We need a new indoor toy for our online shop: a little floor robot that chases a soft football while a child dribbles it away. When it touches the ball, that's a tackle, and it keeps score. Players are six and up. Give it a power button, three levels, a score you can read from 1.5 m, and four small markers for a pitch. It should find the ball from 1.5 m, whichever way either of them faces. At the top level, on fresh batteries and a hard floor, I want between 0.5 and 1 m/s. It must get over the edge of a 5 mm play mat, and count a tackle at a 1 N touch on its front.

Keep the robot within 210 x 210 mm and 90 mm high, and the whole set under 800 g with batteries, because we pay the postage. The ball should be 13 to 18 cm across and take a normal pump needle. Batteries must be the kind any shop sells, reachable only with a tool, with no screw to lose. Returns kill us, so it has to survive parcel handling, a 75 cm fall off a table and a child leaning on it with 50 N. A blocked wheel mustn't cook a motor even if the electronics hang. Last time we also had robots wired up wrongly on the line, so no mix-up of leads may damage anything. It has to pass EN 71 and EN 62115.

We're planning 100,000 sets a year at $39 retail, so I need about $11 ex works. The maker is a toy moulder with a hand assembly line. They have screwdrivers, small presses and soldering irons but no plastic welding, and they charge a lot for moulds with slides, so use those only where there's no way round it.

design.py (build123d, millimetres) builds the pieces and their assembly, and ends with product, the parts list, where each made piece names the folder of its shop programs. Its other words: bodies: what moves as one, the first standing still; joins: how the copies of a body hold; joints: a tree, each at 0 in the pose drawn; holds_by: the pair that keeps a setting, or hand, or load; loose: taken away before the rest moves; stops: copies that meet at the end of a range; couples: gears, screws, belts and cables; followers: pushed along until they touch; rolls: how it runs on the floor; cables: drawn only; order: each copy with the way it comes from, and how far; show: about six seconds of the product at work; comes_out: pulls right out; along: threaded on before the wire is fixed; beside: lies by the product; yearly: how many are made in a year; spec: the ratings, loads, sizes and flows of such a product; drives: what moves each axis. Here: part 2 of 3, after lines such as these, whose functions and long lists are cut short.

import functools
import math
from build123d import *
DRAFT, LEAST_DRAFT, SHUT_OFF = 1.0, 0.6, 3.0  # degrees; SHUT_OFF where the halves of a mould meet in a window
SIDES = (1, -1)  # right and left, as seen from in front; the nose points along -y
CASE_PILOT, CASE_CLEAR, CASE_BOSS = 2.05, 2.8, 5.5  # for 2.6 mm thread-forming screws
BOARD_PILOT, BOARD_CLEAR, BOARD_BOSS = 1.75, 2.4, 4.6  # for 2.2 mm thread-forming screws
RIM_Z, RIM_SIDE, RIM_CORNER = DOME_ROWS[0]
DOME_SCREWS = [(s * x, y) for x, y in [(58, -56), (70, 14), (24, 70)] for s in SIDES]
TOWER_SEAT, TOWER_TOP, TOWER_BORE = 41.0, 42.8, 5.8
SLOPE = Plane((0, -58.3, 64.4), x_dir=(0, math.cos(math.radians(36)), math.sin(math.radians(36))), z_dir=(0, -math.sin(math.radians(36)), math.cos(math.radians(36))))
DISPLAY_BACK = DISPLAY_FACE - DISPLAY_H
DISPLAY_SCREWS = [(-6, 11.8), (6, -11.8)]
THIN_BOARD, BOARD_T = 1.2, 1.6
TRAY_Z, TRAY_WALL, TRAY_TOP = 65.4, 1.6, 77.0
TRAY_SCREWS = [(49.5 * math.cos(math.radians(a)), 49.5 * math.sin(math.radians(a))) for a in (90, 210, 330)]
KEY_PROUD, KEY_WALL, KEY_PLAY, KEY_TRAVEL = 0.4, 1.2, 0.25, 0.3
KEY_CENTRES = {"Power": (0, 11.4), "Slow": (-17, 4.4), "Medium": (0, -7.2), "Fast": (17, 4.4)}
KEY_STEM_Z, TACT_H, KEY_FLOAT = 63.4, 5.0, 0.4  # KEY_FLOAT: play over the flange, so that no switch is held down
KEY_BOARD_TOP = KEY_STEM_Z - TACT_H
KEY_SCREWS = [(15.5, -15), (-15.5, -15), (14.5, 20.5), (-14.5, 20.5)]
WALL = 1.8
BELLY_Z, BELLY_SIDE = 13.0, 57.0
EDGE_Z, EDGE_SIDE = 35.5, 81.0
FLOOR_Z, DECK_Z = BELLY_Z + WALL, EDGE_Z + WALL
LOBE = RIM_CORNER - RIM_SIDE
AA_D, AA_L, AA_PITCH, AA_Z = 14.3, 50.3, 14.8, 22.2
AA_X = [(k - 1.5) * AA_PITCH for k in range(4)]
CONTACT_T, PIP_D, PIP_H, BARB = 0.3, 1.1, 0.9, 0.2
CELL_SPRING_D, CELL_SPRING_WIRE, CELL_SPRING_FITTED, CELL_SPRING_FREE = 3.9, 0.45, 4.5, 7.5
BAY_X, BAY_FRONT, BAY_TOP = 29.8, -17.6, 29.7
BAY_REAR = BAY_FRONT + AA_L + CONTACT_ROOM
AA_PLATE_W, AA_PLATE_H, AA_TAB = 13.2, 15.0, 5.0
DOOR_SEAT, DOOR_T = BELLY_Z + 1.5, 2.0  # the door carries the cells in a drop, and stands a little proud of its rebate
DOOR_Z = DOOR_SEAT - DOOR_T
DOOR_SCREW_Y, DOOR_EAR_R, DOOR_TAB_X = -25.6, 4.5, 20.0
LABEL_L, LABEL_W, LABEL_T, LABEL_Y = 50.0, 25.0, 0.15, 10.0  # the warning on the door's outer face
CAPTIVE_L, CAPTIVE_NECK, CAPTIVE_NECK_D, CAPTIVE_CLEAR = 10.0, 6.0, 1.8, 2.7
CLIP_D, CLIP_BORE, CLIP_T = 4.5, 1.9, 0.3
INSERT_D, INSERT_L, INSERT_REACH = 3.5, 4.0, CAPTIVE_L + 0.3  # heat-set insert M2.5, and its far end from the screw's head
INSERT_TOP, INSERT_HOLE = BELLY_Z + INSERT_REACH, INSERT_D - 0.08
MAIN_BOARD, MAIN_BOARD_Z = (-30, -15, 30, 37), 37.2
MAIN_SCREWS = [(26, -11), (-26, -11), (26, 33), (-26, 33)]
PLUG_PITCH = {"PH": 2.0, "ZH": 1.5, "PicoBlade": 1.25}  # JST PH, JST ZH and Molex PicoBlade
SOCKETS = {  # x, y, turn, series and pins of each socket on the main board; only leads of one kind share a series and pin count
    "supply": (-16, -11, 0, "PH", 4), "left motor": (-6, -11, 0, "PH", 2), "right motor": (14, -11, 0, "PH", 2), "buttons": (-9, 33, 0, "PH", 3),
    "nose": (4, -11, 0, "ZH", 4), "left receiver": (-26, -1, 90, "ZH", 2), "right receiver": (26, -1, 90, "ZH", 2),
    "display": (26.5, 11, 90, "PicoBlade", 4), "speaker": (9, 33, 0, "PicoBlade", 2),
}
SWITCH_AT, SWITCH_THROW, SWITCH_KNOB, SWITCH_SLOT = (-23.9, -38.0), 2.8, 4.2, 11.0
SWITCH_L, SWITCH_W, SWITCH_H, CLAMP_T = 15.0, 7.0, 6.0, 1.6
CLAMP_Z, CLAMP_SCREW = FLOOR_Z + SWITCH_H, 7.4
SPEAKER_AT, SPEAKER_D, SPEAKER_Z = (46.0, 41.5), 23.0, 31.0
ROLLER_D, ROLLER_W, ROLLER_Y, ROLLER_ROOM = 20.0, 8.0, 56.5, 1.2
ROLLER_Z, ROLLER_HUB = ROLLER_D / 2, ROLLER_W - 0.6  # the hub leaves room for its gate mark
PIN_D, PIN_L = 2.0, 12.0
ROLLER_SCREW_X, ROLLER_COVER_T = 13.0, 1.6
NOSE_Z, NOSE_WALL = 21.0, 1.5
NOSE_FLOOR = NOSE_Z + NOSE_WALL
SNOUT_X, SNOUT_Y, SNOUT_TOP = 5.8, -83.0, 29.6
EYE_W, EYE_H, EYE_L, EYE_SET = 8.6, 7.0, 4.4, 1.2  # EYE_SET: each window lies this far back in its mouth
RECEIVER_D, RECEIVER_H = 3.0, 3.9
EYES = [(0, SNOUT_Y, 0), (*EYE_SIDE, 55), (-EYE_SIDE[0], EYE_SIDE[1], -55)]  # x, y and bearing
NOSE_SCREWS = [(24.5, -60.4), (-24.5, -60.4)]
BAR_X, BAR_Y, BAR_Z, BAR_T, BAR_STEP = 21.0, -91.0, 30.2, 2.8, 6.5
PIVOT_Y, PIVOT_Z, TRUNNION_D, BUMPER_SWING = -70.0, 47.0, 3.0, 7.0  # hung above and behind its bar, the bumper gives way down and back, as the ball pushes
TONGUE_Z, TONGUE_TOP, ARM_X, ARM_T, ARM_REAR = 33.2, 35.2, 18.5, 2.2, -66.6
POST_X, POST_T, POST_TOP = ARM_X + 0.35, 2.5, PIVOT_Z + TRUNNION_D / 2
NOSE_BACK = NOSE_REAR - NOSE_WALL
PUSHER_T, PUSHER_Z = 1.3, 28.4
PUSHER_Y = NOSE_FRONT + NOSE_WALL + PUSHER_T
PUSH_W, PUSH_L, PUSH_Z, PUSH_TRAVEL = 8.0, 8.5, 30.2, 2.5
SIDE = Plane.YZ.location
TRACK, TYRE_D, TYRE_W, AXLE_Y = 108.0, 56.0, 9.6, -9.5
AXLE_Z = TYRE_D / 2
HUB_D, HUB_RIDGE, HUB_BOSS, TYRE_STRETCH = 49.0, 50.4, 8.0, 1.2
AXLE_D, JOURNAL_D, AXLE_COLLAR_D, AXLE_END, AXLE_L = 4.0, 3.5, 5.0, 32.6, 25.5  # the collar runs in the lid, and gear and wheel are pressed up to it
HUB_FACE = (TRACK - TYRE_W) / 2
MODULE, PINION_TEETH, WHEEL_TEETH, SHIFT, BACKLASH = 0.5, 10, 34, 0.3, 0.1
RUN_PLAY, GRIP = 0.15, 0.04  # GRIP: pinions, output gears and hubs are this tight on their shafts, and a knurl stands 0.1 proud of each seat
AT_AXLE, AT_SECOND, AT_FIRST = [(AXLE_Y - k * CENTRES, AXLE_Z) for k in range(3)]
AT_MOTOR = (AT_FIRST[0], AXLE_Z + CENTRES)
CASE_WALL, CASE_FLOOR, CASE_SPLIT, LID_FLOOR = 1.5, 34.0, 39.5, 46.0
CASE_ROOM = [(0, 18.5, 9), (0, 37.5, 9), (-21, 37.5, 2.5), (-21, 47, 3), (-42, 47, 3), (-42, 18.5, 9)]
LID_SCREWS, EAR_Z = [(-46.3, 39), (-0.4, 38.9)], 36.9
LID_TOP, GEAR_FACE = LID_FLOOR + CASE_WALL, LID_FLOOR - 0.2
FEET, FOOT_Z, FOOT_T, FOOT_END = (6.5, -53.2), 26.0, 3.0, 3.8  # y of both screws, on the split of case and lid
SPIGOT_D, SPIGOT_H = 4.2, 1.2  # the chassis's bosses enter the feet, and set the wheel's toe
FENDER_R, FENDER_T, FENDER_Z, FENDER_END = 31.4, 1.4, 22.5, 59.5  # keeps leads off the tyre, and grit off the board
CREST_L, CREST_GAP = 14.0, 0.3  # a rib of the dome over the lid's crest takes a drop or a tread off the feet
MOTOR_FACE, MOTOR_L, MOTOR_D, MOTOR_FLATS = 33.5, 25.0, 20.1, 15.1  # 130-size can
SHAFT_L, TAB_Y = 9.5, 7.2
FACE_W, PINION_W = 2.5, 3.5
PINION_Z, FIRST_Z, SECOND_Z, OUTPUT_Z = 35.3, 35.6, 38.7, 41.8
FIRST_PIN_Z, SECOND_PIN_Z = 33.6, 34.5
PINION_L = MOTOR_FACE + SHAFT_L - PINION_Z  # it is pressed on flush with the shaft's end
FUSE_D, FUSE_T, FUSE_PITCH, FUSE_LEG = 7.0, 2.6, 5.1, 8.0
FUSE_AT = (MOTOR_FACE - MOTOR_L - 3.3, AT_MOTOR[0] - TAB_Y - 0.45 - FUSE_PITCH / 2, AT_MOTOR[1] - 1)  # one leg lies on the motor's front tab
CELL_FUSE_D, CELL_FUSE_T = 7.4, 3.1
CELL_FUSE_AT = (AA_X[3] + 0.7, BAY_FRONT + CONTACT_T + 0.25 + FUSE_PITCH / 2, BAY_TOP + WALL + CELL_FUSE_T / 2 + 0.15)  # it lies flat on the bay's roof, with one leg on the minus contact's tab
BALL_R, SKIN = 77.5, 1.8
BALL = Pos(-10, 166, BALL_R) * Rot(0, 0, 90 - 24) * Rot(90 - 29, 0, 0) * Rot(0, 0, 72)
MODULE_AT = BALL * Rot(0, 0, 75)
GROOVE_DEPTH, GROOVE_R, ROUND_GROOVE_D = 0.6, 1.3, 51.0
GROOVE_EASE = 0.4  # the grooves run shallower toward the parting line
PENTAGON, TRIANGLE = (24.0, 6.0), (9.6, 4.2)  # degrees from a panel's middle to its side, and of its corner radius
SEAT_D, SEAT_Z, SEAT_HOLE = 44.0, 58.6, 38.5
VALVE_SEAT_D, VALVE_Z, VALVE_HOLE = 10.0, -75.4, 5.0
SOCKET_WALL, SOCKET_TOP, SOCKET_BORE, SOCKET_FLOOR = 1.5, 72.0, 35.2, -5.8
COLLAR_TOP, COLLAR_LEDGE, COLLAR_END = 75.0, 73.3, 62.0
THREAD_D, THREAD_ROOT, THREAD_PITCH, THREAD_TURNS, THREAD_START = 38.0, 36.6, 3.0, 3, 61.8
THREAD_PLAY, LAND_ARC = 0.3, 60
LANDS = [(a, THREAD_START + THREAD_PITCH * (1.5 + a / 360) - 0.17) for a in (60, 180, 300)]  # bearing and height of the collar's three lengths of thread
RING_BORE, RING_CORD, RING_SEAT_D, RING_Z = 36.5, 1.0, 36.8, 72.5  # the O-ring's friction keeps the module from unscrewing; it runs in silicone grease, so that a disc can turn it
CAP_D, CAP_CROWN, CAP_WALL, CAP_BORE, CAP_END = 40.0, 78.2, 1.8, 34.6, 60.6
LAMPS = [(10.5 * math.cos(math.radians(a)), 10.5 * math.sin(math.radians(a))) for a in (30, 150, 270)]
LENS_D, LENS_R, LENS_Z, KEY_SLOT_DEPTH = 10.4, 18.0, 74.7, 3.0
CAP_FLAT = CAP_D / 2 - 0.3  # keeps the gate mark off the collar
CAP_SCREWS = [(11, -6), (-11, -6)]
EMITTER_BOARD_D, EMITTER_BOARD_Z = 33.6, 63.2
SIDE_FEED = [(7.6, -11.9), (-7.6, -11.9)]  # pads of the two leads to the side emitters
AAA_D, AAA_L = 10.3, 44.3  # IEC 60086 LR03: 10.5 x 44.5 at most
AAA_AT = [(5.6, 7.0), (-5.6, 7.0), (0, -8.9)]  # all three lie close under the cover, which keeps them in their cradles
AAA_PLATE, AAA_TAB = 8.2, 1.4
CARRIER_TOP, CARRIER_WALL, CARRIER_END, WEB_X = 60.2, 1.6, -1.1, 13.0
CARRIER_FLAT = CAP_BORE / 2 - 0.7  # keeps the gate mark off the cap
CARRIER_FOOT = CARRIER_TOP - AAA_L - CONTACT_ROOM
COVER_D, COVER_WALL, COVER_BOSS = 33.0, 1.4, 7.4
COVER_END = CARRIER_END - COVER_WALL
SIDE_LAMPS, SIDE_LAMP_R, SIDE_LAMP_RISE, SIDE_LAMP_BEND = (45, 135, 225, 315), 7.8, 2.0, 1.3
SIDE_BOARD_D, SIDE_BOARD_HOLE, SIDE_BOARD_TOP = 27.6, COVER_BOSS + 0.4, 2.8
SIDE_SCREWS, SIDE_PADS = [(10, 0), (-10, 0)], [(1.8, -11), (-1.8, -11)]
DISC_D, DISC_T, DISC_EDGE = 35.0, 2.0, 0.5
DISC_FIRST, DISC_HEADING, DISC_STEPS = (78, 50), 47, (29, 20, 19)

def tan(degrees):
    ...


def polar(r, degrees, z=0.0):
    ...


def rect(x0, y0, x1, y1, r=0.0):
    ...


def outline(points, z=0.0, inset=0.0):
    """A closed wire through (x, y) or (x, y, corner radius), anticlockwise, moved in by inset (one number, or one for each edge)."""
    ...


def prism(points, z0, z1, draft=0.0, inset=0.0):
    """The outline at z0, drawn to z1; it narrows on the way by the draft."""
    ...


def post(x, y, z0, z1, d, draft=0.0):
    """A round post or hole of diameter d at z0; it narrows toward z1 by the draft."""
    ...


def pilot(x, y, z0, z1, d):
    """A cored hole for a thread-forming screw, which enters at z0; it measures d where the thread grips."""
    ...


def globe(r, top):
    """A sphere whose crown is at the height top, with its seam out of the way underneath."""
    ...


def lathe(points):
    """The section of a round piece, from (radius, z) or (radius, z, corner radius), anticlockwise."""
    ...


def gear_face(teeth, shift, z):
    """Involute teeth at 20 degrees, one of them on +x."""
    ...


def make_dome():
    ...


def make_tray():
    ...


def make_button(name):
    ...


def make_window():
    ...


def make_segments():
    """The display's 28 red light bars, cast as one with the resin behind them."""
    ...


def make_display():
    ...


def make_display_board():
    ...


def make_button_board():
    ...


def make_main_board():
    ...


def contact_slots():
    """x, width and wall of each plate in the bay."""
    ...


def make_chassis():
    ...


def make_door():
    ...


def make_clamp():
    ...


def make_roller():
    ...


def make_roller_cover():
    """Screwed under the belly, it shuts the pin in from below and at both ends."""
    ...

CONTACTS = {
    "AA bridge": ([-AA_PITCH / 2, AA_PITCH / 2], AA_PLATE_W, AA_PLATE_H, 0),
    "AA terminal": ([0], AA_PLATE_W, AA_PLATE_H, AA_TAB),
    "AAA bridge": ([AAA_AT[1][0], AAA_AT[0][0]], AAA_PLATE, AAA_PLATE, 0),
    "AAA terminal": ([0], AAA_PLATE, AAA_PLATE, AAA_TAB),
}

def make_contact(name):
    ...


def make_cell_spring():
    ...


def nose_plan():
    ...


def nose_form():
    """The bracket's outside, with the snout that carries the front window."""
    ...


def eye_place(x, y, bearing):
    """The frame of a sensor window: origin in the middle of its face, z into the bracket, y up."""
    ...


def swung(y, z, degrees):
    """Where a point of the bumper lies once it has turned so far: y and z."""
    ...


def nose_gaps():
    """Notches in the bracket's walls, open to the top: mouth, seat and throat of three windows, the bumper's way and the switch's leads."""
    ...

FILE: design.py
def make_nose():
    ledge, stop = TONGUE_Z - 0.1, swung(ARM_REAR, PUSHER_Z, BUMPER_SWING)[0]
    rib = lambda x0, y0, x1, y1, top: prism(rect(x0, y0, x1, y1), top, NOSE_FLOOR - 0.2, -LEAST_DRAFT)
    with BuildPart() as nose:
        add(nose_form())
        add(prism(nose_plan(), EDGE_Z, NOSE_FLOOR, LEAST_DRAFT, inset=NOSE_WALL - (EDGE_Z - PUSH_Z) * tan(LEAST_DRAFT)), mode=Mode.SUBTRACT)
        for s in SIDES:
            add(rib(s * (ARM_X - ARM_T + 0.4), stop + 0.05, s * (ARM_X - 0.6), NOSE_BACK + 0.5, ledge))  # baffle, and stop for the bumper's arm
            add(rib(s * (PUSH_W / 2 + 0.2), NOSE_BACK - PUSH_L - 1.3, s * (PUSH_W / 2 + 1.2), NOSE_BACK + 0.5, ledge))  # switch pocket
            add(rib(s * 2, NOSE_BACK - PUSH_L - 1.3, s * (PUSH_W / 2 + 0.6), NOSE_BACK - PUSH_L - 0.3, ledge))
        add(rib(-0.5, NOSE_BACK - PUSH_L, 0.5, NOSE_BACK - 1, PUSH_Z - PUSH_W / 2))
        add([Pos(x, y) * Rot(0, 0, a) * rib(-EYE_W / 2 - 1.2, 0.8, EYE_W / 2 + 1.2, EYE_SET + EYE_L + 1.3, SNOUT_TOP) for x, y, a in EYES[1:]])  # sockets of the side windows
        add([post(x, y, EDGE_Z, NOSE_FLOOR - 0.2, CASE_BOSS, -LEAST_DRAFT) for x, y in NOSE_SCREWS])
        add([pilot(x, y, EDGE_Z, NOSE_FLOOR + 0.5, CASE_PILOT) for x, y in NOSE_SCREWS], mode=Mode.SUBTRACT)
        add(nose_gaps(), mode=Mode.SUBTRACT)
    return nose.part


def make_eye():
    r, floor = RECEIVER_D / 2 + 0.08, EYE_L + 1 - RECEIVER_H - 0.15
    with BuildPart() as eye:
        add(prism(rect(-EYE_W / 2, -EYE_H / 2, EYE_W / 2, EYE_H / 2, 0.4), EYE_L, 0, LEAST_DRAFT))
        revolve(lathe([(0, floor), (r, floor), (r + 0.03, EYE_L - 0.3), (r + 0.2, EYE_L), (0, EYE_L)]), Axis.Z, mode=Mode.SUBTRACT)
    return eye.part


def bar_band(front, back, x, z0, z1):
    """A strip that follows the curve of the dome's nose."""
    radius = RIM_SIDE + LOBE / (2 - math.sqrt(3))
    return (post(0, front + radius, z0, z1, 2 * radius) & prism(rect(-x, -100, x, -70), z0, z1)) - post(0, back + radius, z0, z1, 2 * radius)


def trunnion_ways():
    """The steel that rises beside each arm and forms the underside of its trunnion; it leaves a shallow groove."""
    r, low = TRUNNION_D / 2, PUSHER_Z - 0.5
    lean, spread = ((PIVOT_Z - low) * tan(a) for a in (LEAST_DRAFT, SHUT_OFF))
    level = lambda s, z, inner, grow: outline(rect(s * inner, PIVOT_Y - r - grow, s * (POST_X + POST_T + 2 + grow), PIVOT_Y + r + grow), z)
    return [Solid.make_loft([level(s, PIVOT_Z, ARM_X - 0.2, 0), level(s, low, ARM_X - 0.2 - lean, spread)], ruled=True) for s in SIDES]


def make_bumper():
    step, head, front = BAR_Y + BAR_STEP, PIVOT_Z + 3, PUSHER_Y - PUSHER_T
    relief_y, relief_z = swung(SNOUT_Y - 0.2, SNOUT_TOP, -BUMPER_SWING)
    arm = [(step + 2.5, TONGUE_Z), (ARM_REAR + 1, TONGUE_Z), (ARM_REAR + 1, head - 2.5), (ARM_REAR - 2, head, 2), (PIVOT_Y - 1.7, head, 2), (front - 5.3, TONGUE_TOP), (step + 2.5, TONGUE_TOP)]
    with BuildPart() as bumper:
        add(bar_band(BAR_Y, step + 2, BAR_X, BAR_Z, BAR_Z + BAR_T))
        fillet(bumper.edges().filter_by(Axis.Z).group_by(Axis.Y)[0], 1.5)
        add(bar_band(step, step + 2, BAR_X, BAR_Z + BAR_T, TONGUE_TOP))
        # the bar is relieved over the snout, and lands on it at the end of its swing
        add(prism(rect(-SNOUT_X - 1, relief_y - 0.6, SNOUT_X + 1, step + 4), BAR_Z, relief_z), mode=Mode.SUBTRACT)
        # tongue, and the pusher that works the switch
        add(prism(rect(1 - ARM_X, step + 1.5, ARM_X - 1, PUSHER_Y), TONGUE_Z, TONGUE_TOP))
        add(prism(rect(1 - ARM_X, front, ARM_X - 1, PUSHER_Y), TONGUE_Z, PUSHER_Z, LEAST_DRAFT))
        # two arms, each with a foot between the bracket's stops and a trunnion at its head
        for s in SIDES:
            add(prism(rect(s * (ARM_X - ARM_T), step, s * ARM_X, ARM_REAR), TONGUE_Z, head + 1, LEAST_DRAFT) & Plane.YZ * prism(arm, -BAR_X, BAR_X))
            add(prism(rect(s * (ARM_X - ARM_T), front, s * ARM_X, ARM_REAR), TONGUE_Z, PUSHER_Z, LEAST_DRAFT))
        add(trunnion_ways(), mode=Mode.SUBTRACT)
        add([Plane.YZ * post(PIVOT_Y, PIVOT_Z, s * (ARM_X - 1), s * BAR_X, TRUNNION_D) for s in SIDES])
    return bumper.part


# ---------------------------------------------------------------- drives
def motor_section(z0, z1, grow=0.0, draft=0.0, at=(0, 0)):
    """The motor's flattened round, from z0 to z1."""
    x, y = at
    return post(x, y, z0, z1, MOTOR_D + 2 * grow, draft) & prism(rect(x - 15, y - MOTOR_FLATS / 2 - grow, x + 15, y + MOTOR_FLATS / 2 + grow), z0, z1, draft)


def case_room(depth):
    """The gear chamber and the motor's cup, grown by depth."""
    chamber = prism(CASE_ROOM, CASE_FLOOR - depth, CASE_SPLIT, -DRAFT, inset=-depth)
    return [chamber, motor_section(MOTOR_FACE - MOTOR_L - depth, CASE_FLOOR + 0.1 - depth, 0.05 + depth, -0.55, AT_MOTOR)]


def fork_slot(x, y, mouth, width):
    """A slot for a screw or pin at (x, y), open and drafted toward y = mouth."""
    way, half = math.copysign(1, mouth - y), width / 2
    flare = half + abs(mouth - y) * tan(DRAFT)
    return [(x - way * half, y - way * half, half - 0.1), (x + way * half, y - way * half, half - 0.1), (x + way * flare, mouth), (x - way * flare, mouth)]


def foot(y, z, draft):
    """Half of the foot for the screw at y, from the split to z."""
    way = math.copysign(1, y)
    root = max(p[0] * way for p in CASE_ROOM) - 1
    return prism(rect(way * root, FOOT_Z, y + way * FOOT_END, FOOT_Z + FOOT_T), CASE_SPLIT, z, draft)


def foot_holes():
    """Case and lid close each hole between them. The rear seat fits its spigot all round; the front one is a little long."""
    holes = []
    for y, slack in zip(FEET, (0, 0.3)):
        for d, top in ((CASE_CLEAR, FOOT_Z + FOOT_T + 1), (SPIGOT_D + 0.15, FOOT_Z + SPIGOT_H + 0.15)):
            slot = lambda: prism(rect(y - d / 2 - slack, CASE_SPLIT - d / 2, y + d / 2 + slack, CASE_SPLIT + d / 2, d / 2 - 0.1), 1 - FOOT_Z, -top)
            holes.append(Plane.XZ * (slot() if slack else post(y, CASE_SPLIT, 1 - FOOT_Z, -top, d)))
    return holes


@functools.cache
def make_gear_case():
    mx, my = AT_MOTOR
    crush_rib = lambda x: [(x - 0.45, MOTOR_FACE - MOTOR_L), (x + 0.45, MOTOR_FACE - MOTOR_L), (x + 0.2, MOTOR_FACE - 0.5), (x - 0.2, MOTOR_FACE - 0.5)]
    with BuildPart() as case:
        add(case_room(CASE_WALL))
        add([post(x, y, CASE_SPLIT, EAR_Z, 7.2, DRAFT) for x, y in LID_SCREWS])
        add([foot(y, z, 0.55) for y, z in zip(FEET, (CASE_FLOOR - CASE_WALL, CASE_SPLIT - 3.3))])
        add([*case_room(0), *foot_holes()], mode=Mode.SUBTRACT)
        # ribs that centre the motor's flats, and the window for its bearing and tabs
        add([Plane.XZ * prism(crush_rib(mx + u), -my - s * (MOTOR_FLATS / 2 + 0.02), -my - s * (MOTOR_FLATS / 2 + 0.6)) for u in (-4, 4) for s in SIDES])
        add([post(mx, my, 0, 10, 10.2), prism(rect(mx - 8.6, my - 2, mx + 8.6, my + 2), 0, 10) & prism(rect(mx - 9, my - 3, mx + 9, my + 3), 0, MOTOR_FACE - MOTOR_L)], mode=Mode.SUBTRACT)
        # seats of both pins, and the axle's inner bearing, which is open so that an anvil can back the axle while its wheel is pressed on
        for at, top, d, floor, bore in ((AT_FIRST, FIRST_Z - 0.1, 4.6, FIRST_PIN_Z - 0.1, PIN_D + 0.05), (AT_SECOND, SECOND_Z - 0.1, 3.8, SECOND_PIN_Z - 0.1, PIN_D + 0.05), (AT_AXLE, FIRST_Z + FACE_W, 6.6, CASE_FLOOR - CASE_WALL, JOURNAL_D + RUN_PLAY)):
            add(post(*at, top, CASE_FLOOR, d, -LEAST_DRAFT))
            add([post(*at, floor, top, bore), post(*at, top, top - 1.4, bore + 0.4, 8)], mode=Mode.SUBTRACT)
        for x, y in LID_SCREWS:
            add([post(x, y, EAR_Z, CASE_SPLIT, CASE_CLEAR), post(x, y, CASE_SPLIT - 0.9, CASE_SPLIT, 4.3)], mode=Mode.SUBTRACT)
    return case.part


@functools.cache
def make_gear_lid():
    """A flat shield beside the wheel; the gear chamber's walls stand on one face of it, the fender on the other."""
    mx, my = AT_MOTOR
    toe, bottom = FEET[1] - FOOT_END - 0.2, CASE_ROOM[0][1] - CASE_WALL - 0.4
    with BuildPart() as lid:
        add(post(*AT_AXLE, LID_FLOOR, LID_TOP, 2 * FENDER_R) & prism(rect(-60, bottom, 40, 70), LID_FLOOR, LID_TOP))
        add(prism(rect(AXLE_Y - CREST_L / 2, AXLE_Z, AXLE_Y + CREST_L / 2, AXLE_Z + FENDER_R + 0.05), LID_FLOOR, LID_TOP))
        add(prism([(toe, FOOT_Z - 0.2), (-40, FOOT_Z - 0.2), (-40, LID_SCREWS[0][1]), (LID_SCREWS[0][0] - 2, LID_SCREWS[0][1]), (toe, FOOT_Z + FOOT_T + 1)], LID_FLOOR, LID_TOP))  # gusset of the front foot
        add(prism(CASE_ROOM, CASE_SPLIT, LID_TOP, -LEAST_DRAFT, inset=-CASE_WALL - 0.1))
        add([post(x, y, CASE_SPLIT, LID_TOP, 6.4, -LEAST_DRAFT) for x, y in LID_SCREWS])
        add([foot(y, LID_FLOOR, -0.55) for y in FEET])
        add([prism(CASE_ROOM, CASE_SPLIT, LID_FLOOR, DRAFT, inset=-0.1), *foot_holes()], mode=Mode.SUBTRACT)
        fender = post(*AT_AXLE, LID_TOP, FENDER_END, 2 * FENDER_R, LEAST_DRAFT) - post(*AT_AXLE, LID_TOP, FENDER_END, 2 * (FENDER_R - FENDER_T), -LEAST_DRAFT)
        add(fender & prism(rect(-60, FENDER_Z, 40, 70), LID_TOP, FENDER_END, DRAFT))
        for x, y in LID_SCREWS:
            add(post(x, y, CASE_SPLIT, CASE_SPLIT - 0.8, 4.2))
            add(pilot(x, y, CASE_SPLIT - 0.8, LID_FLOOR, CASE_PILOT), mode=Mode.SUBTRACT)
        add([post(mx + s * 6.5, my + 3.5, MOTOR_FACE + 0.1, LID_FLOOR, 2.6, -LEAST_DRAFT) for s in SIDES])
        for at, z, pin in ((AT_FIRST, FIRST_Z, FIRST_PIN_Z), (AT_SECOND, SECOND_Z, SECOND_PIN_Z)):
            face = z + FACE_W + PINION_W + 0.2
            add([post(*at, face, LID_FLOOR, 4.4, -LEAST_DRAFT), post(*at, LID_TOP, LID_TOP + 0.4, 4.4)])
            add(post(*at, face, pin + PIN_L + 0.1, PIN_D + 0.05), mode=Mode.SUBTRACT)
        add(post(*AT_AXLE, LID_TOP, HUB_FACE - 0.3, HUB_BOSS + 0.2, 3))
        add(post(*AT_AXLE, LID_FLOOR, HUB_FACE, AXLE_COLLAR_D + RUN_PLAY), mode=Mode.SUBTRACT)
    return lid.part


def make_left_gear_case():
    with BuildPart() as case:
        add(make_gear_case())
        mirror(about=Plane.XY, mode=Mode.REPLACE)
    return case.part


def make_left_gear_lid():
    with BuildPart() as lid:
        add(make_gear_lid())
        mirror(about=Plane.XY, mode=Mode.REPLACE)
    return lid.part


def bore(z0, z1, d, lead=0.25):
    """A bore with a lead-in at z0."""
    return lathe([(0, z0), (d / 2 + lead, z0), (d / 2, z0 + lead), (d / 2, z1), (0, z1)])


def make_pinion():
    with BuildPart() as pinion:
        extrude(gear_face(PINION_TEETH, SHIFT, 0), PINION_L, dir=(0, 0, 1))
        revolve(bore(0, PINION_L, PIN_D - GRIP, 0.15), Axis.Z, mode=Mode.SUBTRACT)
    return pinion.part


def make_compound_gear():
    with BuildPart() as gear:
        extrude(gear_face(WHEEL_TEETH, -SHIFT, 0), FACE_W, dir=(0, 0, 1))
        extrude(gear_face(PINION_TEETH, SHIFT, FACE_W), PINION_W, dir=(0, 0, 1))
        revolve(bore(0, FACE_W + PINION_W, PIN_D + RUN_PLAY, 0.15), Axis.Z, mode=Mode.SUBTRACT)
    return gear.part


def make_output_gear():
    hub = GEAR_FACE - OUTPUT_Z
    with BuildPart() as gear:
        extrude(gear_face(WHEEL_TEETH, -SHIFT, 0), FACE_W, dir=(0, 0, 1))
        add(post(0, 0, FACE_W, hub, HUB_BOSS))
        revolve(bore(0, hub, AXLE_D - GRIP), Axis.Z, mode=Mode.SUBTRACT)
    return gear.part


def axle_section():
    """From the inner end: journal, the gear's seat, collar and the wheel's seat. Neither knurl has to pass a bore that it could score."""
    journal, r, collar = JOURNAL_D / 2, AXLE_D / 2, AXLE_COLLAR_D / 2
    seat, inner, outer = (z - AXLE_END for z in (OUTPUT_Z, GEAR_FACE, HUB_FACE))
    return [(0, 0), (journal - 0.3, 0), (journal, 0.3), (journal, seat - 0.2), (r, seat + 0.3), (r, inner), (collar, inner), (collar, outer - 0.2), (collar - 0.2, outer), (r, outer),
            (r, AXLE_L - 0.4), (r - 0.4, AXLE_L), (0, AXLE_L)]


def make_axle():
    with BuildPart() as axle:
        revolve(lathe(axle_section()), Axis.Z)
    return axle.part


def make_hub():
    r, w, seat = HUB_D / 2, TYRE_W / 2, (AXLE_D - GRIP) / 2
    half = [(HUB_BOSS / 2, w), (HUB_BOSS / 2 + 0.1, 0.8), (r - 1.6, 0.8), (r - 1.5, w - 0.3), (r - 0.06, w - 0.3, 0.5), (r + 0.01, 1.6), (HUB_RIDGE / 2 - 0.05, 0.9)]
    with BuildPart() as hub:
        revolve(lathe([(0, -w), *((u, -v, *more) for u, v, *more in half), (HUB_RIDGE / 2, 0), *reversed(half), (0, w)]), Axis.Z)
        add([Rot(0, 0, 72 * k) * prism(rect(2.5, -0.6, r - 1, 0.6), 0, s * (w - 1.4), DRAFT) for k in range(5) for s in SIDES])
        revolve(lathe([(0, -w), (seat + 0.1, -w), (seat, 1 - w), (seat, w - 1), (seat + 0.1, w), (0, w)]), Axis.Z, mode=Mode.SUBTRACT)
    return hub.part


def make_tyre():
    r, w, inner, groove = TYRE_D / 2, TYRE_W / 2, (HUB_D - TYRE_STRETCH) / 2, (HUB_RIDGE - TYRE_STRETCH) / 2
    with BuildPart() as tyre:
        revolve(lathe([(inner, -w), (r - 2.5, -w), (r, -w + 0.7, 1.4), (r, w - 0.7, 1.4), (r - 2.5, w), (inner, w), (inner, 1.7), (groove, 0.95), (groove, -0.95), (inner, -1.7)]), Axis.Z)
    return tyre.part


# ---------------------------------------------------------------- ball
def panel_groove(sides, reach, corner):
    """The groove round one panel, which lies about +z with a corner toward +x."""
    path_r = BALL_R - GROOVE_DEPTH + GROOVE_R
    reach, corner = math.radians(reach), math.radians(corner)
    inward = [polar(-math.cos(reach), 360 * (k + 0.5) / sides, math.sin(reach)) for k in range(sides)]
    a, b = math.sin(reach), math.cos(reach) * math.cos(math.pi / sides)
    tilt = math.acos(math.sin(corner) / math.hypot(a, b)) - math.atan2(b, a)
    centres = [polar(math.sin(tilt), 360 * k / sides, math.cos(tilt)) for k in range(sides)]
    foot = lambda c, n: (c - n * c.dot(n)).normalized() * path_r
    edges = []
    for k, c in enumerate(centres):
        start, end, following = foot(c, inward[k - 1]), foot(c, inward[k]), foot(centres[(k + 1) % sides], inward[k])
        edges.append(Edge.make_three_point_arc(start, polar(math.sin(tilt + corner), 360 * k / sides, math.cos(tilt + corner)) * path_r, end))
        edges.append(Edge.make_three_point_arc(end, (end + following).normalized() * path_r, following))
    start = edges[0] @ 0
    return Solid.sweep(Face(Wire.make_circle(GROOVE_R, Plane(start, x_dir=start, z_dir=edges[0] % 0))), Wire(edges))


def ball_grooves():
    """Twelve pentagons and twenty triangles, corner to corner: the faces of an icosidodecahedron."""
    pentagon, triangle = panel_groove(5, *PENTAGON), panel_groove(3, *TRIANGLE)
    tilt, lean = math.degrees(math.atan(2)), math.degrees(math.atan(3 - math.sqrt(5)))
    eased = Pos(GROOVE_EASE, 0, -GROOVE_EASE)
    fifth = [eased * Rot(0, tilt, 0) * Rot(0, 0, 180) * pentagon, Rot(0, 0, 36) * Rot(0, lean, 0) * triangle, Rot(0, 0, 36) * eased * Rot(0, 180 - tilt - lean, 0) * Rot(0, 0, 180) * triangle]
    half = [pentagon, *(Rot(0, 0, 72 * k) * groove for k in range(5) for groove in fifth)]
    return half + [Rot(0, 180, 0) * groove for groove in half]


def ball_form(depth):
    """The smooth ball with its two seats, or the surface that lies depth inside it."""
    r, seat, valve = BALL_R - depth, SEAT_D / 2 + depth, VALVE_SEAT_D / 2 + depth
    top, bottom = (seat + 0.15, math.sqrt(r * r - (seat + 0.15) ** 2)), (valve + 0.3, -math.sqrt(r * r - (valve + 0.3) ** 2))
    with BuildPart() as form:
        with BuildSketch(Plane.XZ.rotated((0, 0, 36))) as section:
            with BuildLine():
                ThreePointArc(bottom, (r, 0), top)
                Polyline(top, (seat, SEAT_Z - depth), (0, SEAT_Z - depth), (0, VALVE_Z + depth), (valve, VALVE_Z + depth), bottom)
            make_face()
            corners = [section.vertices().sort_by_distance(p)[0] for p in (top, (seat, SEAT_Z - depth))]
            fillet(corners if depth else corners[0], depth or 0.8)
        revolve(axis=Axis.Z)
    return form.part


@functools.cache
def ball_outside():
    path_r = BALL_R - GROOVE_DEPTH + GROOVE_R
    ring_r = ROUND_GROOVE_D / 2 * path_r / BALL_R
    ring = Solid.make_torus(ring_r, GROOVE_R, Plane((0, 0, math.sqrt(path_r**2 - ring_r**2))))
    return ball_form(0).cut(*ball_grooves(), ring)


def make_skin():
    with BuildPart() as skin:
        add(ball_outside())
        add(ball_form(SKIN), mode=Mode.SUBTRACT)
        add([post(0, 0, SEAT_Z + 1, SEAT_Z - 3, SEAT_HOLE), post(0, 0, VALVE_Z - 1, VALVE_Z + 3, VALVE_HOLE)], mode=Mode.SUBTRACT)
    return skin.part


def socket_section(depth):
    """The socket's outside, or the surface that lies depth inside it."""
    mouth, body, step, foot = SEAT_D / 2 - 0.05 - depth, SOCKET_BORE / 2 + SOCKET_WALL - depth, SEAT_Z + depth, SOCKET_FLOOR - SOCKET_WALL + depth
    return lathe([(0, foot), (body - (step - foot) * tan(LEAST_DRAFT), foot, 3.5 - depth), (body, step), (mouth, step), (mouth + 0.13, SOCKET_TOP), (0, SOCKET_TOP)])


def make_socket():
    with BuildPart() as socket:
        revolve(socket_section(0), Axis.Z)
        revolve(socket_section(SOCKET_WALL), Axis.Z, mode=Mode.SUBTRACT)
    return socket.part


def thread_ridge(root_d, crest_d, crest_w, z, degrees):
    """A length of right-hand thread with 30 degree flanks, starting on +x at the height z."""
    crest, root = crest_d / 2, root_d / 2 + math.copysign(0.2, root_d - crest_d)
    root_w = crest_w + 2 * abs(root - crest) * tan(30)
    section = lathe([(root, z - root_w / 2), (crest, z - crest_w / 2), (crest, z + crest_w / 2), (root, z + root_w / 2)])
    return Solid.sweep(section, Edge.make_helix(THREAD_PITCH, THREAD_PITCH * degrees / 360, crest, (0, 0, z)), is_frenet=True)


def make_collar():
    r, skirt, bore_d = SEAT_D / 2 + 0.08, SEAT_D / 2 - SOCKET_WALL + 0.03, THREAD_D + THREAD_PLAY
    inside = [(CAP_D / 2 + 0.2, COLLAR_TOP + 0.2), (CAP_D / 2 + 0.15, COLLAR_LEDGE), (bore_d / 2 + 0.35, COLLAR_LEDGE), (bore_d / 2 + 0.06, COLLAR_LEDGE - 0.3), (bore_d / 2, LANDS[1][1]), (bore_d / 2 + 0.06, COLLAR_END)]
    with BuildPart() as collar:
        revolve(lathe([(skirt - 0.1, COLLAR_END), (skirt, SOCKET_TOP), (r, SOCKET_TOP), (r, COLLAR_TOP, 0.7), *inside]), Axis.Z)
        add([Rot(0, 0, a - LAND_ARC / 2) * thread_ridge(bore_d, THREAD_ROOT + THREAD_PLAY, 1.15, z - THREAD_PITCH * LAND_ARC / 720, LAND_ARC) for a, z in LANDS])
    return collar.part


def key_slot(wall):
    """The slot for a marker disc, grown by wall."""
    r, half = DISC_D / 2 + 0.2 + wall, (DISC_T + 0.3) / 2 + wall
    return Plane.XZ * post(0, CAP_CROWN - KEY_SLOT_DEPTH + DISC_D / 2 + 0.2, -half, half, 2 * r)


def make_cap():
    board_top = EMITTER_BOARD_Z + THIN_BOARD
    with BuildPart() as cap:
        add(post(0, 0, COLLAR_LEDGE, CAP_CROWN + 1, CAP_D, 3) & globe(BALL_R, CAP_CROWN) & prism(rect(-CAP_D, -CAP_FLAT, CAP_D, CAP_D), COLLAR_LEDGE, CAP_CROWN + 1, LEAST_DRAFT))
        add(Rot(0, 0, 90) * post(0, 0, CAP_END, COLLAR_LEDGE, THREAD_ROOT))
        add(Rot(0, 0, 90) * post(0, 0, 2 * RING_Z - COLLAR_LEDGE + 0.1, COLLAR_LEDGE, RING_SEAT_D))
        add([thread_ridge(THREAD_ROOT, THREAD_D, 0.8, THREAD_START + k * THREAD_PITCH, 360) for k in range(THREAD_TURNS)])
        room = post(0, 0, CAP_END, CAP_CROWN, CAP_BORE, LEAST_DRAFT) & globe(BALL_R - CAP_WALL, CAP_CROWN - CAP_WALL)
        bosses = [post(x, y, board_top, CAP_CROWN, BOARD_BOSS, -LEAST_DRAFT) - pilot(x, y, board_top, CAP_CROWN, BOARD_PILOT) for x, y in CAP_SCREWS]
        lenses = [Pos(x, y) * Solid.make_sphere(LENS_R, Plane((0, 0, LENS_Z + LENS_R), x_dir=(0, 0, 1), z_dir=(1, 0, 0))) & post(x, y, board_top, CAP_CROWN, 2 * LENS_D) for x, y in LAMPS]
        add(room.cut(*bosses, *lenses, key_slot(1.2)), mode=Mode.SUBTRACT)
        add(key_slot(0), mode=Mode.SUBTRACT)
    return cap.part


def make_carrier():
    """Lies along y; two cells go in from below and one from above."""
    top, foot = CARRIER_TOP, CARRIER_FOOT
    round_bar = lambda d, y0, y1, x=0: Plane.XZ * post(x, 0, -y0, -y1, d)
    wing = lambda x0, y0, x1, y1, z: prism(rect(x0, y0, x1, y1), 0, z, 0.55)
    with BuildPart() as carrier:
        add(prism(rect(-WEB_X, foot - 0.5, WEB_X, top + 0.5), -0.7, 0.7))
        for s in SIDES:
            rails = [(x - 2.6, x + 2.6) for x, _ in CAP_SCREWS] if s > 0 else [(-0.8, 0.8)]
            head = wing(-18, top, CARRIER_FLAT, top + CARRIER_WALL, s * 18).fuse(*(wing(x0, top + 0.5, x1, EMITTER_BOARD_Z, s * 18) for x0, x1 in rails))
            add(head & round_bar(CAP_BORE - 0.3, 0, 70))
        add([wing(-x, foot - CARRIER_WALL, x, foot, z) & round_bar(28.6, 0, 70) for x, z in ((15, -15), (6.2, 13))])
        # bosses for the cover's screw, with its clip and insert, and for the side emitters' board
        add([round_bar(COVER_BOSS, CARRIER_END, foot - 1), *(round_bar(BOARD_BOSS, SIDE_BOARD_TOP, foot, x) for x, _ in SIDE_SCREWS)])
        floor = COVER_END + INSERT_REACH
        add([round_bar(d, CARRIER_END, y) for d, y in ((CLIP_D + 0.3, CARRIER_END + CLIP_T + 0.1), (INSERT_D + 0.3, floor - INSERT_L), (INSERT_HOLE, floor), (CAPTIVE_CLEAR, floor + 0.7))], mode=Mode.SUBTRACT)
        add([round_bar(BOARD_PILOT, SIDE_BOARD_TOP, foot - 1.1, x) for x, _ in SIDE_SCREWS], mode=Mode.SUBTRACT)
        # cradles for the cells
        add([wing(x - 0.65, foot + 6, x + 0.65, top - 6, z) for x, z in ((0, -3.6), (11.7, -6.5), (-11.7, -6.5), (6.1, 9), (-6.1, 9))])
        add([wing(x - 0.6, foot + 6, x + 0.6, top - 6, math.copysign(abs(y) - 5.3, -y)) for x, y in AAA_AT])
        # slots for the contacts; the two that lie side by side share their middle guide
        half = AAA_PLATE / 2
        add(wing(-1, top + 0.5, 1, top - 1.6, -AAA_AT[0][1] - 1.5))
        for wall, way in ((top, -1), (foot, 1)):
            for x, y in AAA_AT:
                edges = [x + s * half for s in SIDES if wall == top or not x or s * x > 0]
                add([wing(e - (1.4 if e < x else 0.9), wall - way * 0.5, e + (1.4 if e > x else 0.9), wall + way * 1.6, math.copysign(abs(y) + 1.5, -y)) for e in edges])
            for x, y in AAA_AT:
                add(prism(rect(x - half - 0.1, wall, x + half + 0.1, wall + way * (CONTACT_T + 0.1)), math.copysign(abs(y) - half, -y), math.copysign(15, -y), -LEAST_DRAFT), mode=Mode.SUBTRACT)
        # forks for the cap's screws, and notches for the leads
        for x, y in CAP_SCREWS:
            add(Plane.XZ * prism(fork_slot(x, -y, 20, BOARD_CLEAR), -top, -top - 4), mode=Mode.SUBTRACT)
        notches = [(5.6, 1.2, -11.6), (-5.6, 1.2, -11.6), (0, 5, 13.3), *((s * 6.3, 2.1, -SIDE_FEED[0][1] - 1.2) for s in SIDES)]
        add([prism(rect(x - w, top - 1, x + w, top + 4), z, math.copysign(20, z), -DRAFT) for x, w, z in notches], mode=Mode.SUBTRACT)
    return carrier.part


def cover_section(depth):
    r, top, foot = COVER_D / 2 - depth, CARRIER_TOP - 0.2, COVER_END + depth
    return lathe([(0, foot), (r - (top - foot) * tan(0.55), foot, 3 - depth), (r, top), (0, top)])


def make_cover():
    with BuildPart() as cover:
        revolve(cover_section(0), Axis.Z)
        revolve(cover_section(COVER_WALL), Axis.Z, mode=Mode.SUBTRACT)
        add(post(0, 0, COVER_END, CARRIER_END, CAPTIVE_CLEAR), mode=Mode.SUBTRACT)
    return cover.part


def make_emitter_board():
    with BuildPart() as board:
        with BuildSketch():
            Circle(EMITTER_BOARD_D / 2)
            with Locations(*CAP_SCREWS):
                Circle(BOARD_CLEAR / 2, mode=Mode.SUBTRACT)
        extrude(amount=THIN_BOARD)
    return board.part


def make_side_board():
    with BuildPart() as board:
        with BuildSketch():
            Circle(SIDE_BOARD_D / 2)
            Circle(SIDE_BOARD_HOLE / 2, mode=Mode.SUBTRACT)
            with Locations(*SIDE_SCREWS):
                Circle(BOARD_CLEAR / 2, mode=Mode.SUBTRACT)
        extrude(amount=THIN_BOARD)
    return board.part


def make_disc():
    with BuildPart() as disc:
        revolve(lathe([(0, 0), (DISC_D / 2, 0), (DISC_D / 2, DISC_T, DISC_EDGE), (0, DISC_T)]), Axis.Z)
    return disc.part

def disc_places():
    row, toe, tilt = Pos(*DISC_FIRST) * Rot(0, 0, DISC_HEADING), DISC_D / 2, 0.0
    places = [row]
    for step in DISC_STEPS:
        high = DISC_T - DISC_EDGE
        back, up = step + DISC_EDGE * math.cos(tilt) - high * math.sin(tilt), high * math.cos(tilt) + DISC_EDGE * math.sin(tilt)
        toe, tilt = toe + step, math.atan2(up, back) + math.asin(DISC_EDGE / math.hypot(up, back))
        places.append(row * Pos(toe, 0) * Rot(0, math.degrees(tilt), 0) * Pos(-DISC_D / 2, 0))
    return places


# ---------------------------------------------------------------- bought parts
def turned(points):
    with BuildPart() as part:
        revolve(lathe(points), Axis.Z)
    return part.part


def joined(*solids):
    with BuildPart() as part:
        add(list(solids))
    return part.part


def make_screw(d, length, head, high, neck=0.0):
    """A cross-recessed pan-head screw: pointed, or with a neck of that length if it is captive."""
    thin = CAPTIVE_NECK_D / 2
    shank = [(d / 2 - 0.3, -length), (d / 2, -length + 0.3), (d / 2, -neck), (thin, -neck), (thin, 0)] if neck else [(0.1 * d, -length), (d / 2, -length + 0.8 * d), (d / 2, 0)]
    with BuildPart() as screw:
        revolve(lathe([(0, -length), *shank, (head / 2, 0), (head / 2, high, 0.4 * high), (0, high)]), Axis.Z)
        add([Rot(0, 0, a) * prism(rect(-0.27 * head, -0.3, 0.27 * head, 0.3), high, 0.4 * high, 5) for a in (0, 90)], mode=Mode.SUBTRACT)
    return screw.part


def make_clip():
    """A ring with three teeth, which spring over the screw's thread and close on its neck."""
    with BuildPart() as clip:
        with BuildSketch():
            Circle(CLIP_D / 2)
            Circle(CLIP_BORE / 2, mode=Mode.SUBTRACT)
            with PolarLocations(CLIP_BORE / 2, 3):
                SlotOverall(1.5, 0.6, mode=Mode.SUBTRACT)
        extrude(amount=CLIP_T)
    return clip.part


def make_insert():
    return turned([(1.25, -INSERT_L), (INSERT_D / 2, -INSERT_L), (INSERT_D / 2, 0), (1.25, 0)])


def make_o_ring():
    return joined(Solid.make_torus((RING_BORE + RING_CORD) / 2, RING_CORD / 2))


def make_label():
    return joined(prism(rect(-LABEL_L / 2, -LABEL_W / 2, LABEL_L / 2, LABEL_W / 2, 2), 0, LABEL_T))


def make_pin():
    return turned([(0, 0), (0.8, 0), (1, 0.2), (1, PIN_L - 0.2), (0.8, PIN_L), (0, PIN_L)])


def make_cell(d, length, nub):
    return turned([(0, 0), (d / 2 - 0.4, 0), (d / 2, 0.5), (d / 2, length - 1.7), (d / 2 - 0.4, length - 1.2), (nub / 2, length - 1.2), (nub / 2, length), (0, length)])


def make_motor():
    with BuildPart() as motor:
        add([motor_section(0, -MOTOR_L), post(0, 0, 0, 1.6, 6), post(0, 0, -MOTOR_L, -MOTOR_L - 2, 10)])
        add([prism(rect(s * TAB_Y - 0.2, -1, s * TAB_Y + 0.2, 1), -MOTOR_L, -MOTOR_L - 4) for s in SIDES])
        add(post(0, 0, -MOTOR_L - 1, 2, PIN_D + 0.06), mode=Mode.SUBTRACT)
    return motor.part


def make_motor_shaft():
    return turned([(0, -MOTOR_L - 0.9), (1, -MOTOR_L - 0.9), (1, SHAFT_L - 0.2), (0.8, SHAFT_L), (0, SHAFT_L)])


def make_capacitor():
    return joined(post(0, 0, -0.9, 0.9, 4.6), Plane.YZ * post(0, 0, -7, 7, 0.5))


def make_fuse(d=FUSE_D, thick=FUSE_T):
    """A disc on two legs, which stand on z = 0."""
    legs = [prism(rect(-0.25, y - 0.25, 0.25, y + 0.25), 0, FUSE_LEG) for y in (-FUSE_PITCH / 2, FUSE_PITCH / 2)]
    return joined(Plane.YZ * post(0, FUSE_LEG, -thick / 2, thick / 2, d), *legs)


def make_lamp(d, high, top_r):
    """An emitter or receiver, standing on its flange."""
    return turned([(0, 0), (d / 2 + 0.4, 0), (d / 2 + 0.4, 1), (d / 2, 1), (d / 2, high, top_r), (0, high)])


def make_receiver():
    return joined(make_lamp(RECEIVER_D, RECEIVER_H, 0.2), *(prism(rect(x - 0.25, -0.25, x + 0.25, 0.25), 0, -3) for x in (-1.27, 1.27)))


def make_side_emitter():
    """It shines along z; its legs are bent down to the board, toward -y."""
    leg = [(0, 0.25), (-SIDE_LAMP_BEND - 0.25, 0.25), (-SIDE_LAMP_BEND - 0.25, -SIDE_LAMP_RISE), (-SIDE_LAMP_BEND + 0.25, -SIDE_LAMP_RISE), (-SIDE_LAMP_BEND + 0.25, -0.25), (0, -0.25)]
    return joined(make_lamp(3, 5.2, 1.4), *(Plane.ZY * prism(leg, x - 0.25, x + 0.25) for x in (-1.27, 1.27)))


def make_tact_switch():
    with BuildPart() as switch:
        add(prism(rect(-3, -3, 3, 3), 0, 3.5))
        add(post(0, 0, 3.5, 2 - KEY_TRAVEL, 3.56), mode=Mode.SUBTRACT)
    return switch.part


def make_tact_plunger():
    return joined(post(0, 0, 2, TACT_H, 3.5))


def make_push_switch():
    half = PUSH_W / 2
    with BuildPart() as switch:
        add([prism(rect(-half, -half, half, half), 0, PUSH_L), *(prism(rect(x - 0.3, -0.2, x + 0.3, 0.2), 0, -1.4) for x in (-1.2, 1.2))])
        add([prism(rect(-1.53, -1.53, 1.53, 1.53), 1, PUSH_L), prism(rect(-2.03, -2.03, 2.03, 2.03), 1, 3 + PUSH_TRAVEL)], mode=Mode.SUBTRACT)
    return switch.part


def make_push_plunger():
    return joined(prism(rect(-1.5, -1.5, 1.5, 1.5), 1 + PUSH_TRAVEL, NOSE_BACK - PUSHER_Y), prism(rect(-2, -2, 2, 2), 1 + PUSH_TRAVEL, 3 + PUSH_TRAVEL))


def make_slide_switch():
    with BuildPart() as switch:
        add(prism(rect(-SWITCH_L / 2, -SWITCH_W / 2, SWITCH_L / 2, SWITCH_W / 2), 0, SWITCH_H))
        add([prism(rect(x - 0.5, y - 0.2, x + 0.5, y + 0.2), SWITCH_H, SWITCH_H + 3.5) for x in (-3.6, 0, 3.6) for y in (-1.6, 1.6)])
        add(prism(rect(-SWITCH_THROW - SWITCH_KNOB / 2, -SWITCH_KNOB / 2 - 0.03, SWITCH_THROW + SWITCH_KNOB / 2, SWITCH_KNOB / 2 + 0.03), 0, 3), mode=Mode.SUBTRACT)
    return switch.part


def make_slide_knob():
    half = SWITCH_KNOB / 2
    return joined(prism(rect(-half, -half, half, half, 0.3), 3, -WALL - 1.5))


def make_speaker():
    r = SPEAKER_D / 2
    return turned([(0, 1), (r - 1.5, 0.4), (r - 1.2, 0), (r, 0), (r, 2.2), (7, 3.2), (6.5, 5), (0, 5)])


def make_valve():
    """A rubber plug for a 2 mm pump needle; its slit closes by itself."""
    neck = VALVE_HOLE / 2 + 0.4
    return turned([(1, -1.7), (4.6, -1.6), (4.7, 0), (neck, 0), (neck, SKIN), (3.7, SKIN), (3.7, 5), (1.8, 9), (0, 9), (0, 5), (1, 4)])


# ---------------------------------------------------------------- places
def on_side(side, at, z, turn=0.0):
    """A round part of the right-hand (1) or left-hand (-1) drive, with its own z pointing outward."""
    return SIDE * Pos(*at, side * z) * Rot(0, 0, turn) * Rot(90 - 90 * side, 0, 0)


def in_bay(x, y):
    """On the front or rear wall of the bay, with z pointing along the cells and y up."""
    return Pos(x, y, AA_Z) * Rot(0, 0, 180 * (y < 0)) * Rot(90, 0, 0)


def in_module(at, z):
    """On the carrier's top or bottom wall, with z pointing along the cells and y outward."""
    return MODULE_AT * Pos(*at, z) * Rot(0, 0, 180 * (at[1] < 0)) * Rot(0, 180 * (z == CARRIER_TOP), 0)


DOWN = Rot(180, 0, 0)
AA_MINUS = [in_bay(x, y) for x, y in zip(AA_X, (BAY_REAR, BAY_FRONT) * 2)]
AAA_MINUS = [in_module(at, z) for at, z in zip(AAA_AT, (CARRIER_FOOT, CARRIER_TOP, CARRIER_FOOT))]
PUSH_AT = Pos(0, NOSE_BACK, PUSH_Z) * Rot(90, 0, 0)

if __name__ == "__main__":
    case_screw, board_screw, cap_screw = make_screw(2.6, 8, 4.9, 2.16), make_screw(2.2, 6.5, 4.2, 1.83), make_screw(2.2, 9.5, 4.2, 1.83)
    captive_screw, clip, insert, fuse, side_emitter = make_screw(2.5, CAPTIVE_L, 5, 2.1, CAPTIVE_NECK), make_clip(), make_insert(), make_fuse(), make_side_emitter()
    motor, shaft, capacitor, pinion, compound, output = make_motor(), make_motor_shaft(), make_capacitor(), make_pinion(), make_compound_gear(), make_output_gear()
    axle, hub, tyre, pin = make_axle(), make_hub(), make_tyre(), make_pin()
    eye, receiver, emitter, tact, plunger = make_eye(), make_receiver(), make_lamp(5, 8.6, 2.4), make_tact_switch(), make_tact_plunger()
    contacts = {name: make_contact(name) for name in CONTACTS}
    cell_spring, disc = make_cell_spring(), make_disc()
    aa, aaa = make_cell(AA_D, AA_L, 5.1), make_cell(AAA_D, AAA_L, 3.7)
    on_spring = Pos(0, 0, CONTACT_T + CELL_SPRING_FITTED)
    assembly = Compound(children=[
        make_chassis(),  # Chassis-1
        make_dome(),  # Dome-1
        *[Pos(x, y, TOWER_SEAT) * DOWN * case_screw for x, y in DOME_SCREWS],  # Dome screw
        make_tray(),  # Recess tray-1
        *[Pos(x, y, TRAY_Z) * DOWN * case_screw for x, y in TRAY_SCREWS],  # Tray screw
        make_button("Power"),  # Power button-1
        make_button("Slow"),  # Slow button-1
        make_button("Medium"),  # Medium button-1
        make_button("Fast"),  # Fast button-1
        Pos(0, 0, KEY_BOARD_TOP - BOARD_T) * make_button_board(),  # Button board-1
        *[Pos(*at, KEY_BOARD_TOP) * tact for at in KEY_CENTRES.values()],  # Tactile switch
        *[Pos(*at, KEY_BOARD_TOP) * plunger for at in KEY_CENTRES.values()],  # Tactile plunger
        *[Pos(x, y, KEY_BOARD_TOP - BOARD_T) * DOWN * board_screw for x, y in KEY_SCREWS],  # Button board screw
        SLOPE.location * make_window(),  # Display window-1
        SLOPE.location * make_display(),  # Display-1
        SLOPE.location * make_segments(),  # Display LED segments-1
        SLOPE.location * Pos(0, 0, DISPLAY_BACK - THIN_BOARD) * make_display_board(),  # Display board-1
        *[SLOPE.location * Pos(x, y, DISPLAY_BACK - THIN_BOARD) * DOWN * board_screw for x, y in DISPLAY_SCREWS],  # Display screw
        Pos(0, 0, MAIN_BOARD_Z) * make_main_board(),  # Main board-1
        *[Pos(x, y, MAIN_BOARD_Z + BOARD_T) * board_screw for x, y in MAIN_SCREWS],  # Main board screw
        SIDE * make_gear_case(),  # Right gear case-1
        SIDE * make_gear_lid(),  # Right gear lid-1
        SIDE * make_left_gear_case(),  # Left gear case-1
        SIDE * make_left_gear_lid(),  # Left gear lid-1
        *[on_side(s, at, EAR_Z) * DOWN * case_screw for s in SIDES for at in LID_SCREWS],  # Lid screw
        *[Pos(s * CASE_SPLIT, y, FOOT_Z + FOOT_T) * case_screw for s in SIDES for y in FEET],  # Drive screw
        *[on_side(s, AT_MOTOR, MOTOR_FACE) * motor for s in SIDES],  # Motor
        *[on_side(s, AT_MOTOR, MOTOR_FACE) * shaft for s in SIDES],  # Motor shaft
        *[on_side(s, AT_MOTOR, MOTOR_FACE - MOTOR_L - 3.2) * capacitor for s in SIDES],  # Suppression capacitor
        *[Pos(s * FUSE_AT[0], *FUSE_AT[1:]) * fuse for s in SIDES],  # Motor fuse
        *[on_side(s, AT_MOTOR, PINION_Z, -90) * pinion for s in SIDES],  # Pinion
        *[on_side(s, at, z, turn) * compound for s in SIDES for at, z, turn in ((AT_FIRST, FIRST_Z, 0), (AT_SECOND, SECOND_Z, 90))],  # Compound gear
        *[on_side(s, at, z) * pin for s in SIDES for at, z in ((AT_FIRST, FIRST_PIN_Z), (AT_SECOND, SECOND_PIN_Z))],  # Gear pin
        *[on_side(s, AT_AXLE, OUTPUT_Z) * output for s in SIDES],  # Output gear
        *[on_side(s, AT_AXLE, AXLE_END) * axle for s in SIDES],  # Axle
        *[on_side(s, AT_AXLE, TRACK / 2) * hub for s in SIDES],  # Wheel hub
        *[on_side(s, AT_AXLE, TRACK / 2) * tyre for s in SIDES],  # Tyre
        SIDE * Pos(ROLLER_Y, ROLLER_Z) * make_roller(),  # Roller-1
        SIDE * Pos(ROLLER_Y, ROLLER_Z, -PIN_L / 2) * pin,  # Roller pin-1
        Pos(0, ROLLER_Y, BELLY_Z) * make_roller_cover(),  # Roller cover-1
        *[Pos(s * ROLLER_SCREW_X, ROLLER_Y, BELLY_Z - ROLLER_COVER_T) * DOWN * case_screw for s in SIDES],  # Roller screw
        make_nose(),  # Nose bracket-1
        *[Pos(x, y, DECK_Z) * case_screw for x, y in NOSE_SCREWS],  # Nose screw
        *[eye_place(*at) * eye for at in EYES],  # Sensor window
        *[eye_place(*at) * Pos(0, 0, EYE_L + 1) * DOWN * receiver for at in EYES],  # Infrared receiver
        make_bumper(),  # Bumper-1
        PUSH_AT * make_push_switch(),  # Bumper switch-1
        PUSH_AT * make_push_plunger(),  # Bumper switch plunger-1
        Pos(*SWITCH_AT, FLOOR_Z) * make_slide_switch(),  # Mode switch-1
        Pos(SWITCH_AT[0] - SWITCH_THROW, SWITCH_AT[1], FLOOR_Z) * make_slide_knob(),  # Mode switch knob-1
        Pos(*SWITCH_AT, CLAMP_Z) * make_clamp(),  # Switch clamp-1
        *[Pos(SWITCH_AT[0], SWITCH_AT[1] + s * CLAMP_SCREW, CLAMP_Z + CLAMP_T) * board_screw for s in SIDES],  # Clamp screw
        Pos(*SPEAKER_AT, SPEAKER_Z) * make_speaker(),  # Speaker-1
        *[in_bay(x, y) * contacts["AA bridge"] for x, w, y in contact_slots() if w > AA_PLATE_W],  # AA bridge
        *[in_bay(x, y) * contacts["AA terminal"] for x, w, y in contact_slots() if w == AA_PLATE_W],  # AA terminal
        Pos(*CELL_FUSE_AT) * Rot(0, -90, 0) * make_fuse(CELL_FUSE_D, CELL_FUSE_T),  # Cell fuse-1
        *[place * Pos(0, 0, CONTACT_T) * cell_spring for place in AA_MINUS + AAA_MINUS],  # Cell spring
        *[place * on_spring * aa for place in AA_MINUS],  # AA cell
        make_door(),  # Battery door-1
        Pos(0, DOOR_SCREW_Y, DOOR_Z) * DOWN * captive_screw,  # Door screw-1
        Pos(0, DOOR_SCREW_Y, DOOR_SEAT) * clip,  # Door clip-1
        Pos(0, DOOR_SCREW_Y, INSERT_TOP) * insert,  # Door insert-1
        Pos(0, LABEL_Y, DOOR_Z) * DOWN * make_label(),  # Warning label-1
        BALL * make_skin(),  # Ball skin-1
        BALL * Pos(0, 0, VALVE_Z) * make_valve(),  # Air valve-1
        BALL * make_socket(),  # Ball socket-1
        MODULE_AT * make_collar(),  # Ball collar-1
        MODULE_AT * make_cap(),  # Module cap-1
        MODULE_AT * Pos(0, 0, RING_Z) * make_o_ring(),  # Module O-ring-1
        MODULE_AT * Pos(0, 0, EMITTER_BOARD_Z) * make_emitter_board(),  # Emitter board-1
        *[MODULE_AT * Pos(*at, EMITTER_BOARD_Z + THIN_BOARD) * emitter for at in LAMPS],  # Infrared emitter
        MODULE_AT * Plane.XZ.location * make_carrier(),  # Module body-1
        *[MODULE_AT * Pos(*at, CARRIER_TOP) * DOWN * cap_screw for at in CAP_SCREWS],  # Cap screw
        MODULE_AT * Pos(0, 0, SIDE_BOARD_TOP - THIN_BOARD) * make_side_board(),  # Side emitter board-1
        *[MODULE_AT * Rot(0, 0, a) * Pos(SIDE_LAMP_R, 0, SIDE_BOARD_TOP + SIDE_LAMP_RISE) * SIDE * side_emitter for a in SIDE_LAMPS],  # Side emitter
        *[MODULE_AT * Pos(*at, SIDE_BOARD_TOP - THIN_BOARD) * DOWN * board_screw for at in SIDE_SCREWS],  # Side board screw
        in_module((0, AAA_AT[0][1]), CARRIER_FOOT) * contacts["AAA bridge"],  # AAA bridge-1
        *[in_module(at, z) * contacts["AAA terminal"] for at, z in [*((at, CARRIER_TOP) for at in AAA_AT), (AAA_AT[2], CARRIER_FOOT)]],  # AAA terminal
        *[place * on_spring * aaa for place in AAA_MINUS],  # AAA cell
        MODULE_AT * make_cover(),  # Module battery cover-1
        MODULE_AT * Pos(0, 0, COVER_END) * DOWN * captive_screw,  # Cover screw-1
        MODULE_AT * Pos(0, 0, CARRIER_END) * clip,  # Cover clip-1
        MODULE_AT * Pos(0, 0, COVER_END + INSERT_REACH) * insert,  # Cover insert-1
        *[place * disc for place in disc_places()],  # Marker disc
    ])


# ---------------------------------------------------------------- the product
def xyz(place, *point):
    return [round(v, 3) for v in (place * Pos(*point)).position]


def way(place, *direction):
    return [round(v, 5) for v in (place * Pos(*direction)).position - place.position]


def copies(name, count):
    return [f"{name}-{k + 1}" for k in range(count)]


def made(name, material, finish, **more):
    return {name: {"folder": name.lower().replace(" ", "_"), "material": material, "finish": finish, **more}}


def bought(names, sold_as, **more):
    return {name: {"bought": sold_as, **more} for name in names.split(", ")}


def put(names, direction=None, travel=30, **more):
    step = {"put": [names] if isinstance(names, str) else names, **more}
    return {**step, "from": list(direction), "travel": travel} if direction else step


def group(name, *steps):
    return {"group": name, "steps": list(steps)}


def wire(colour, points, d=0.9, body="frame", place=Location()):
    points = [Vector(*xyz(place, *p)) for p in points]
    units = [(b - a).normalized() for a, b in zip(points, points[1:])]
    ways = [units[0], *((a + b).normalized() for a, b in zip(units, units[1:])), units[-1]]
    return {"d": d, "finish": f"{colour} plastic", "through": [[body, list(p), [round(v, 3) for v in u]] for p, u in zip(points, ways)]}


def pins(socket):
    x, y, turn, series, count = SOCKETS[socket]
    return [tuple(Vector(x, y, MAIN_BOARD_Z + BOARD_T) + polar((k - (count - 1) / 2) * PLUG_PITCH[series], turn)) for k in range(count)]


def plugged(pin, toward):
    """The last points of a lead, which bends over into its plug."""
    x, y, z = pin
    return [(x + toward[0], y + toward[1], z + 9.5), (x, y, z + 5.5), pin]
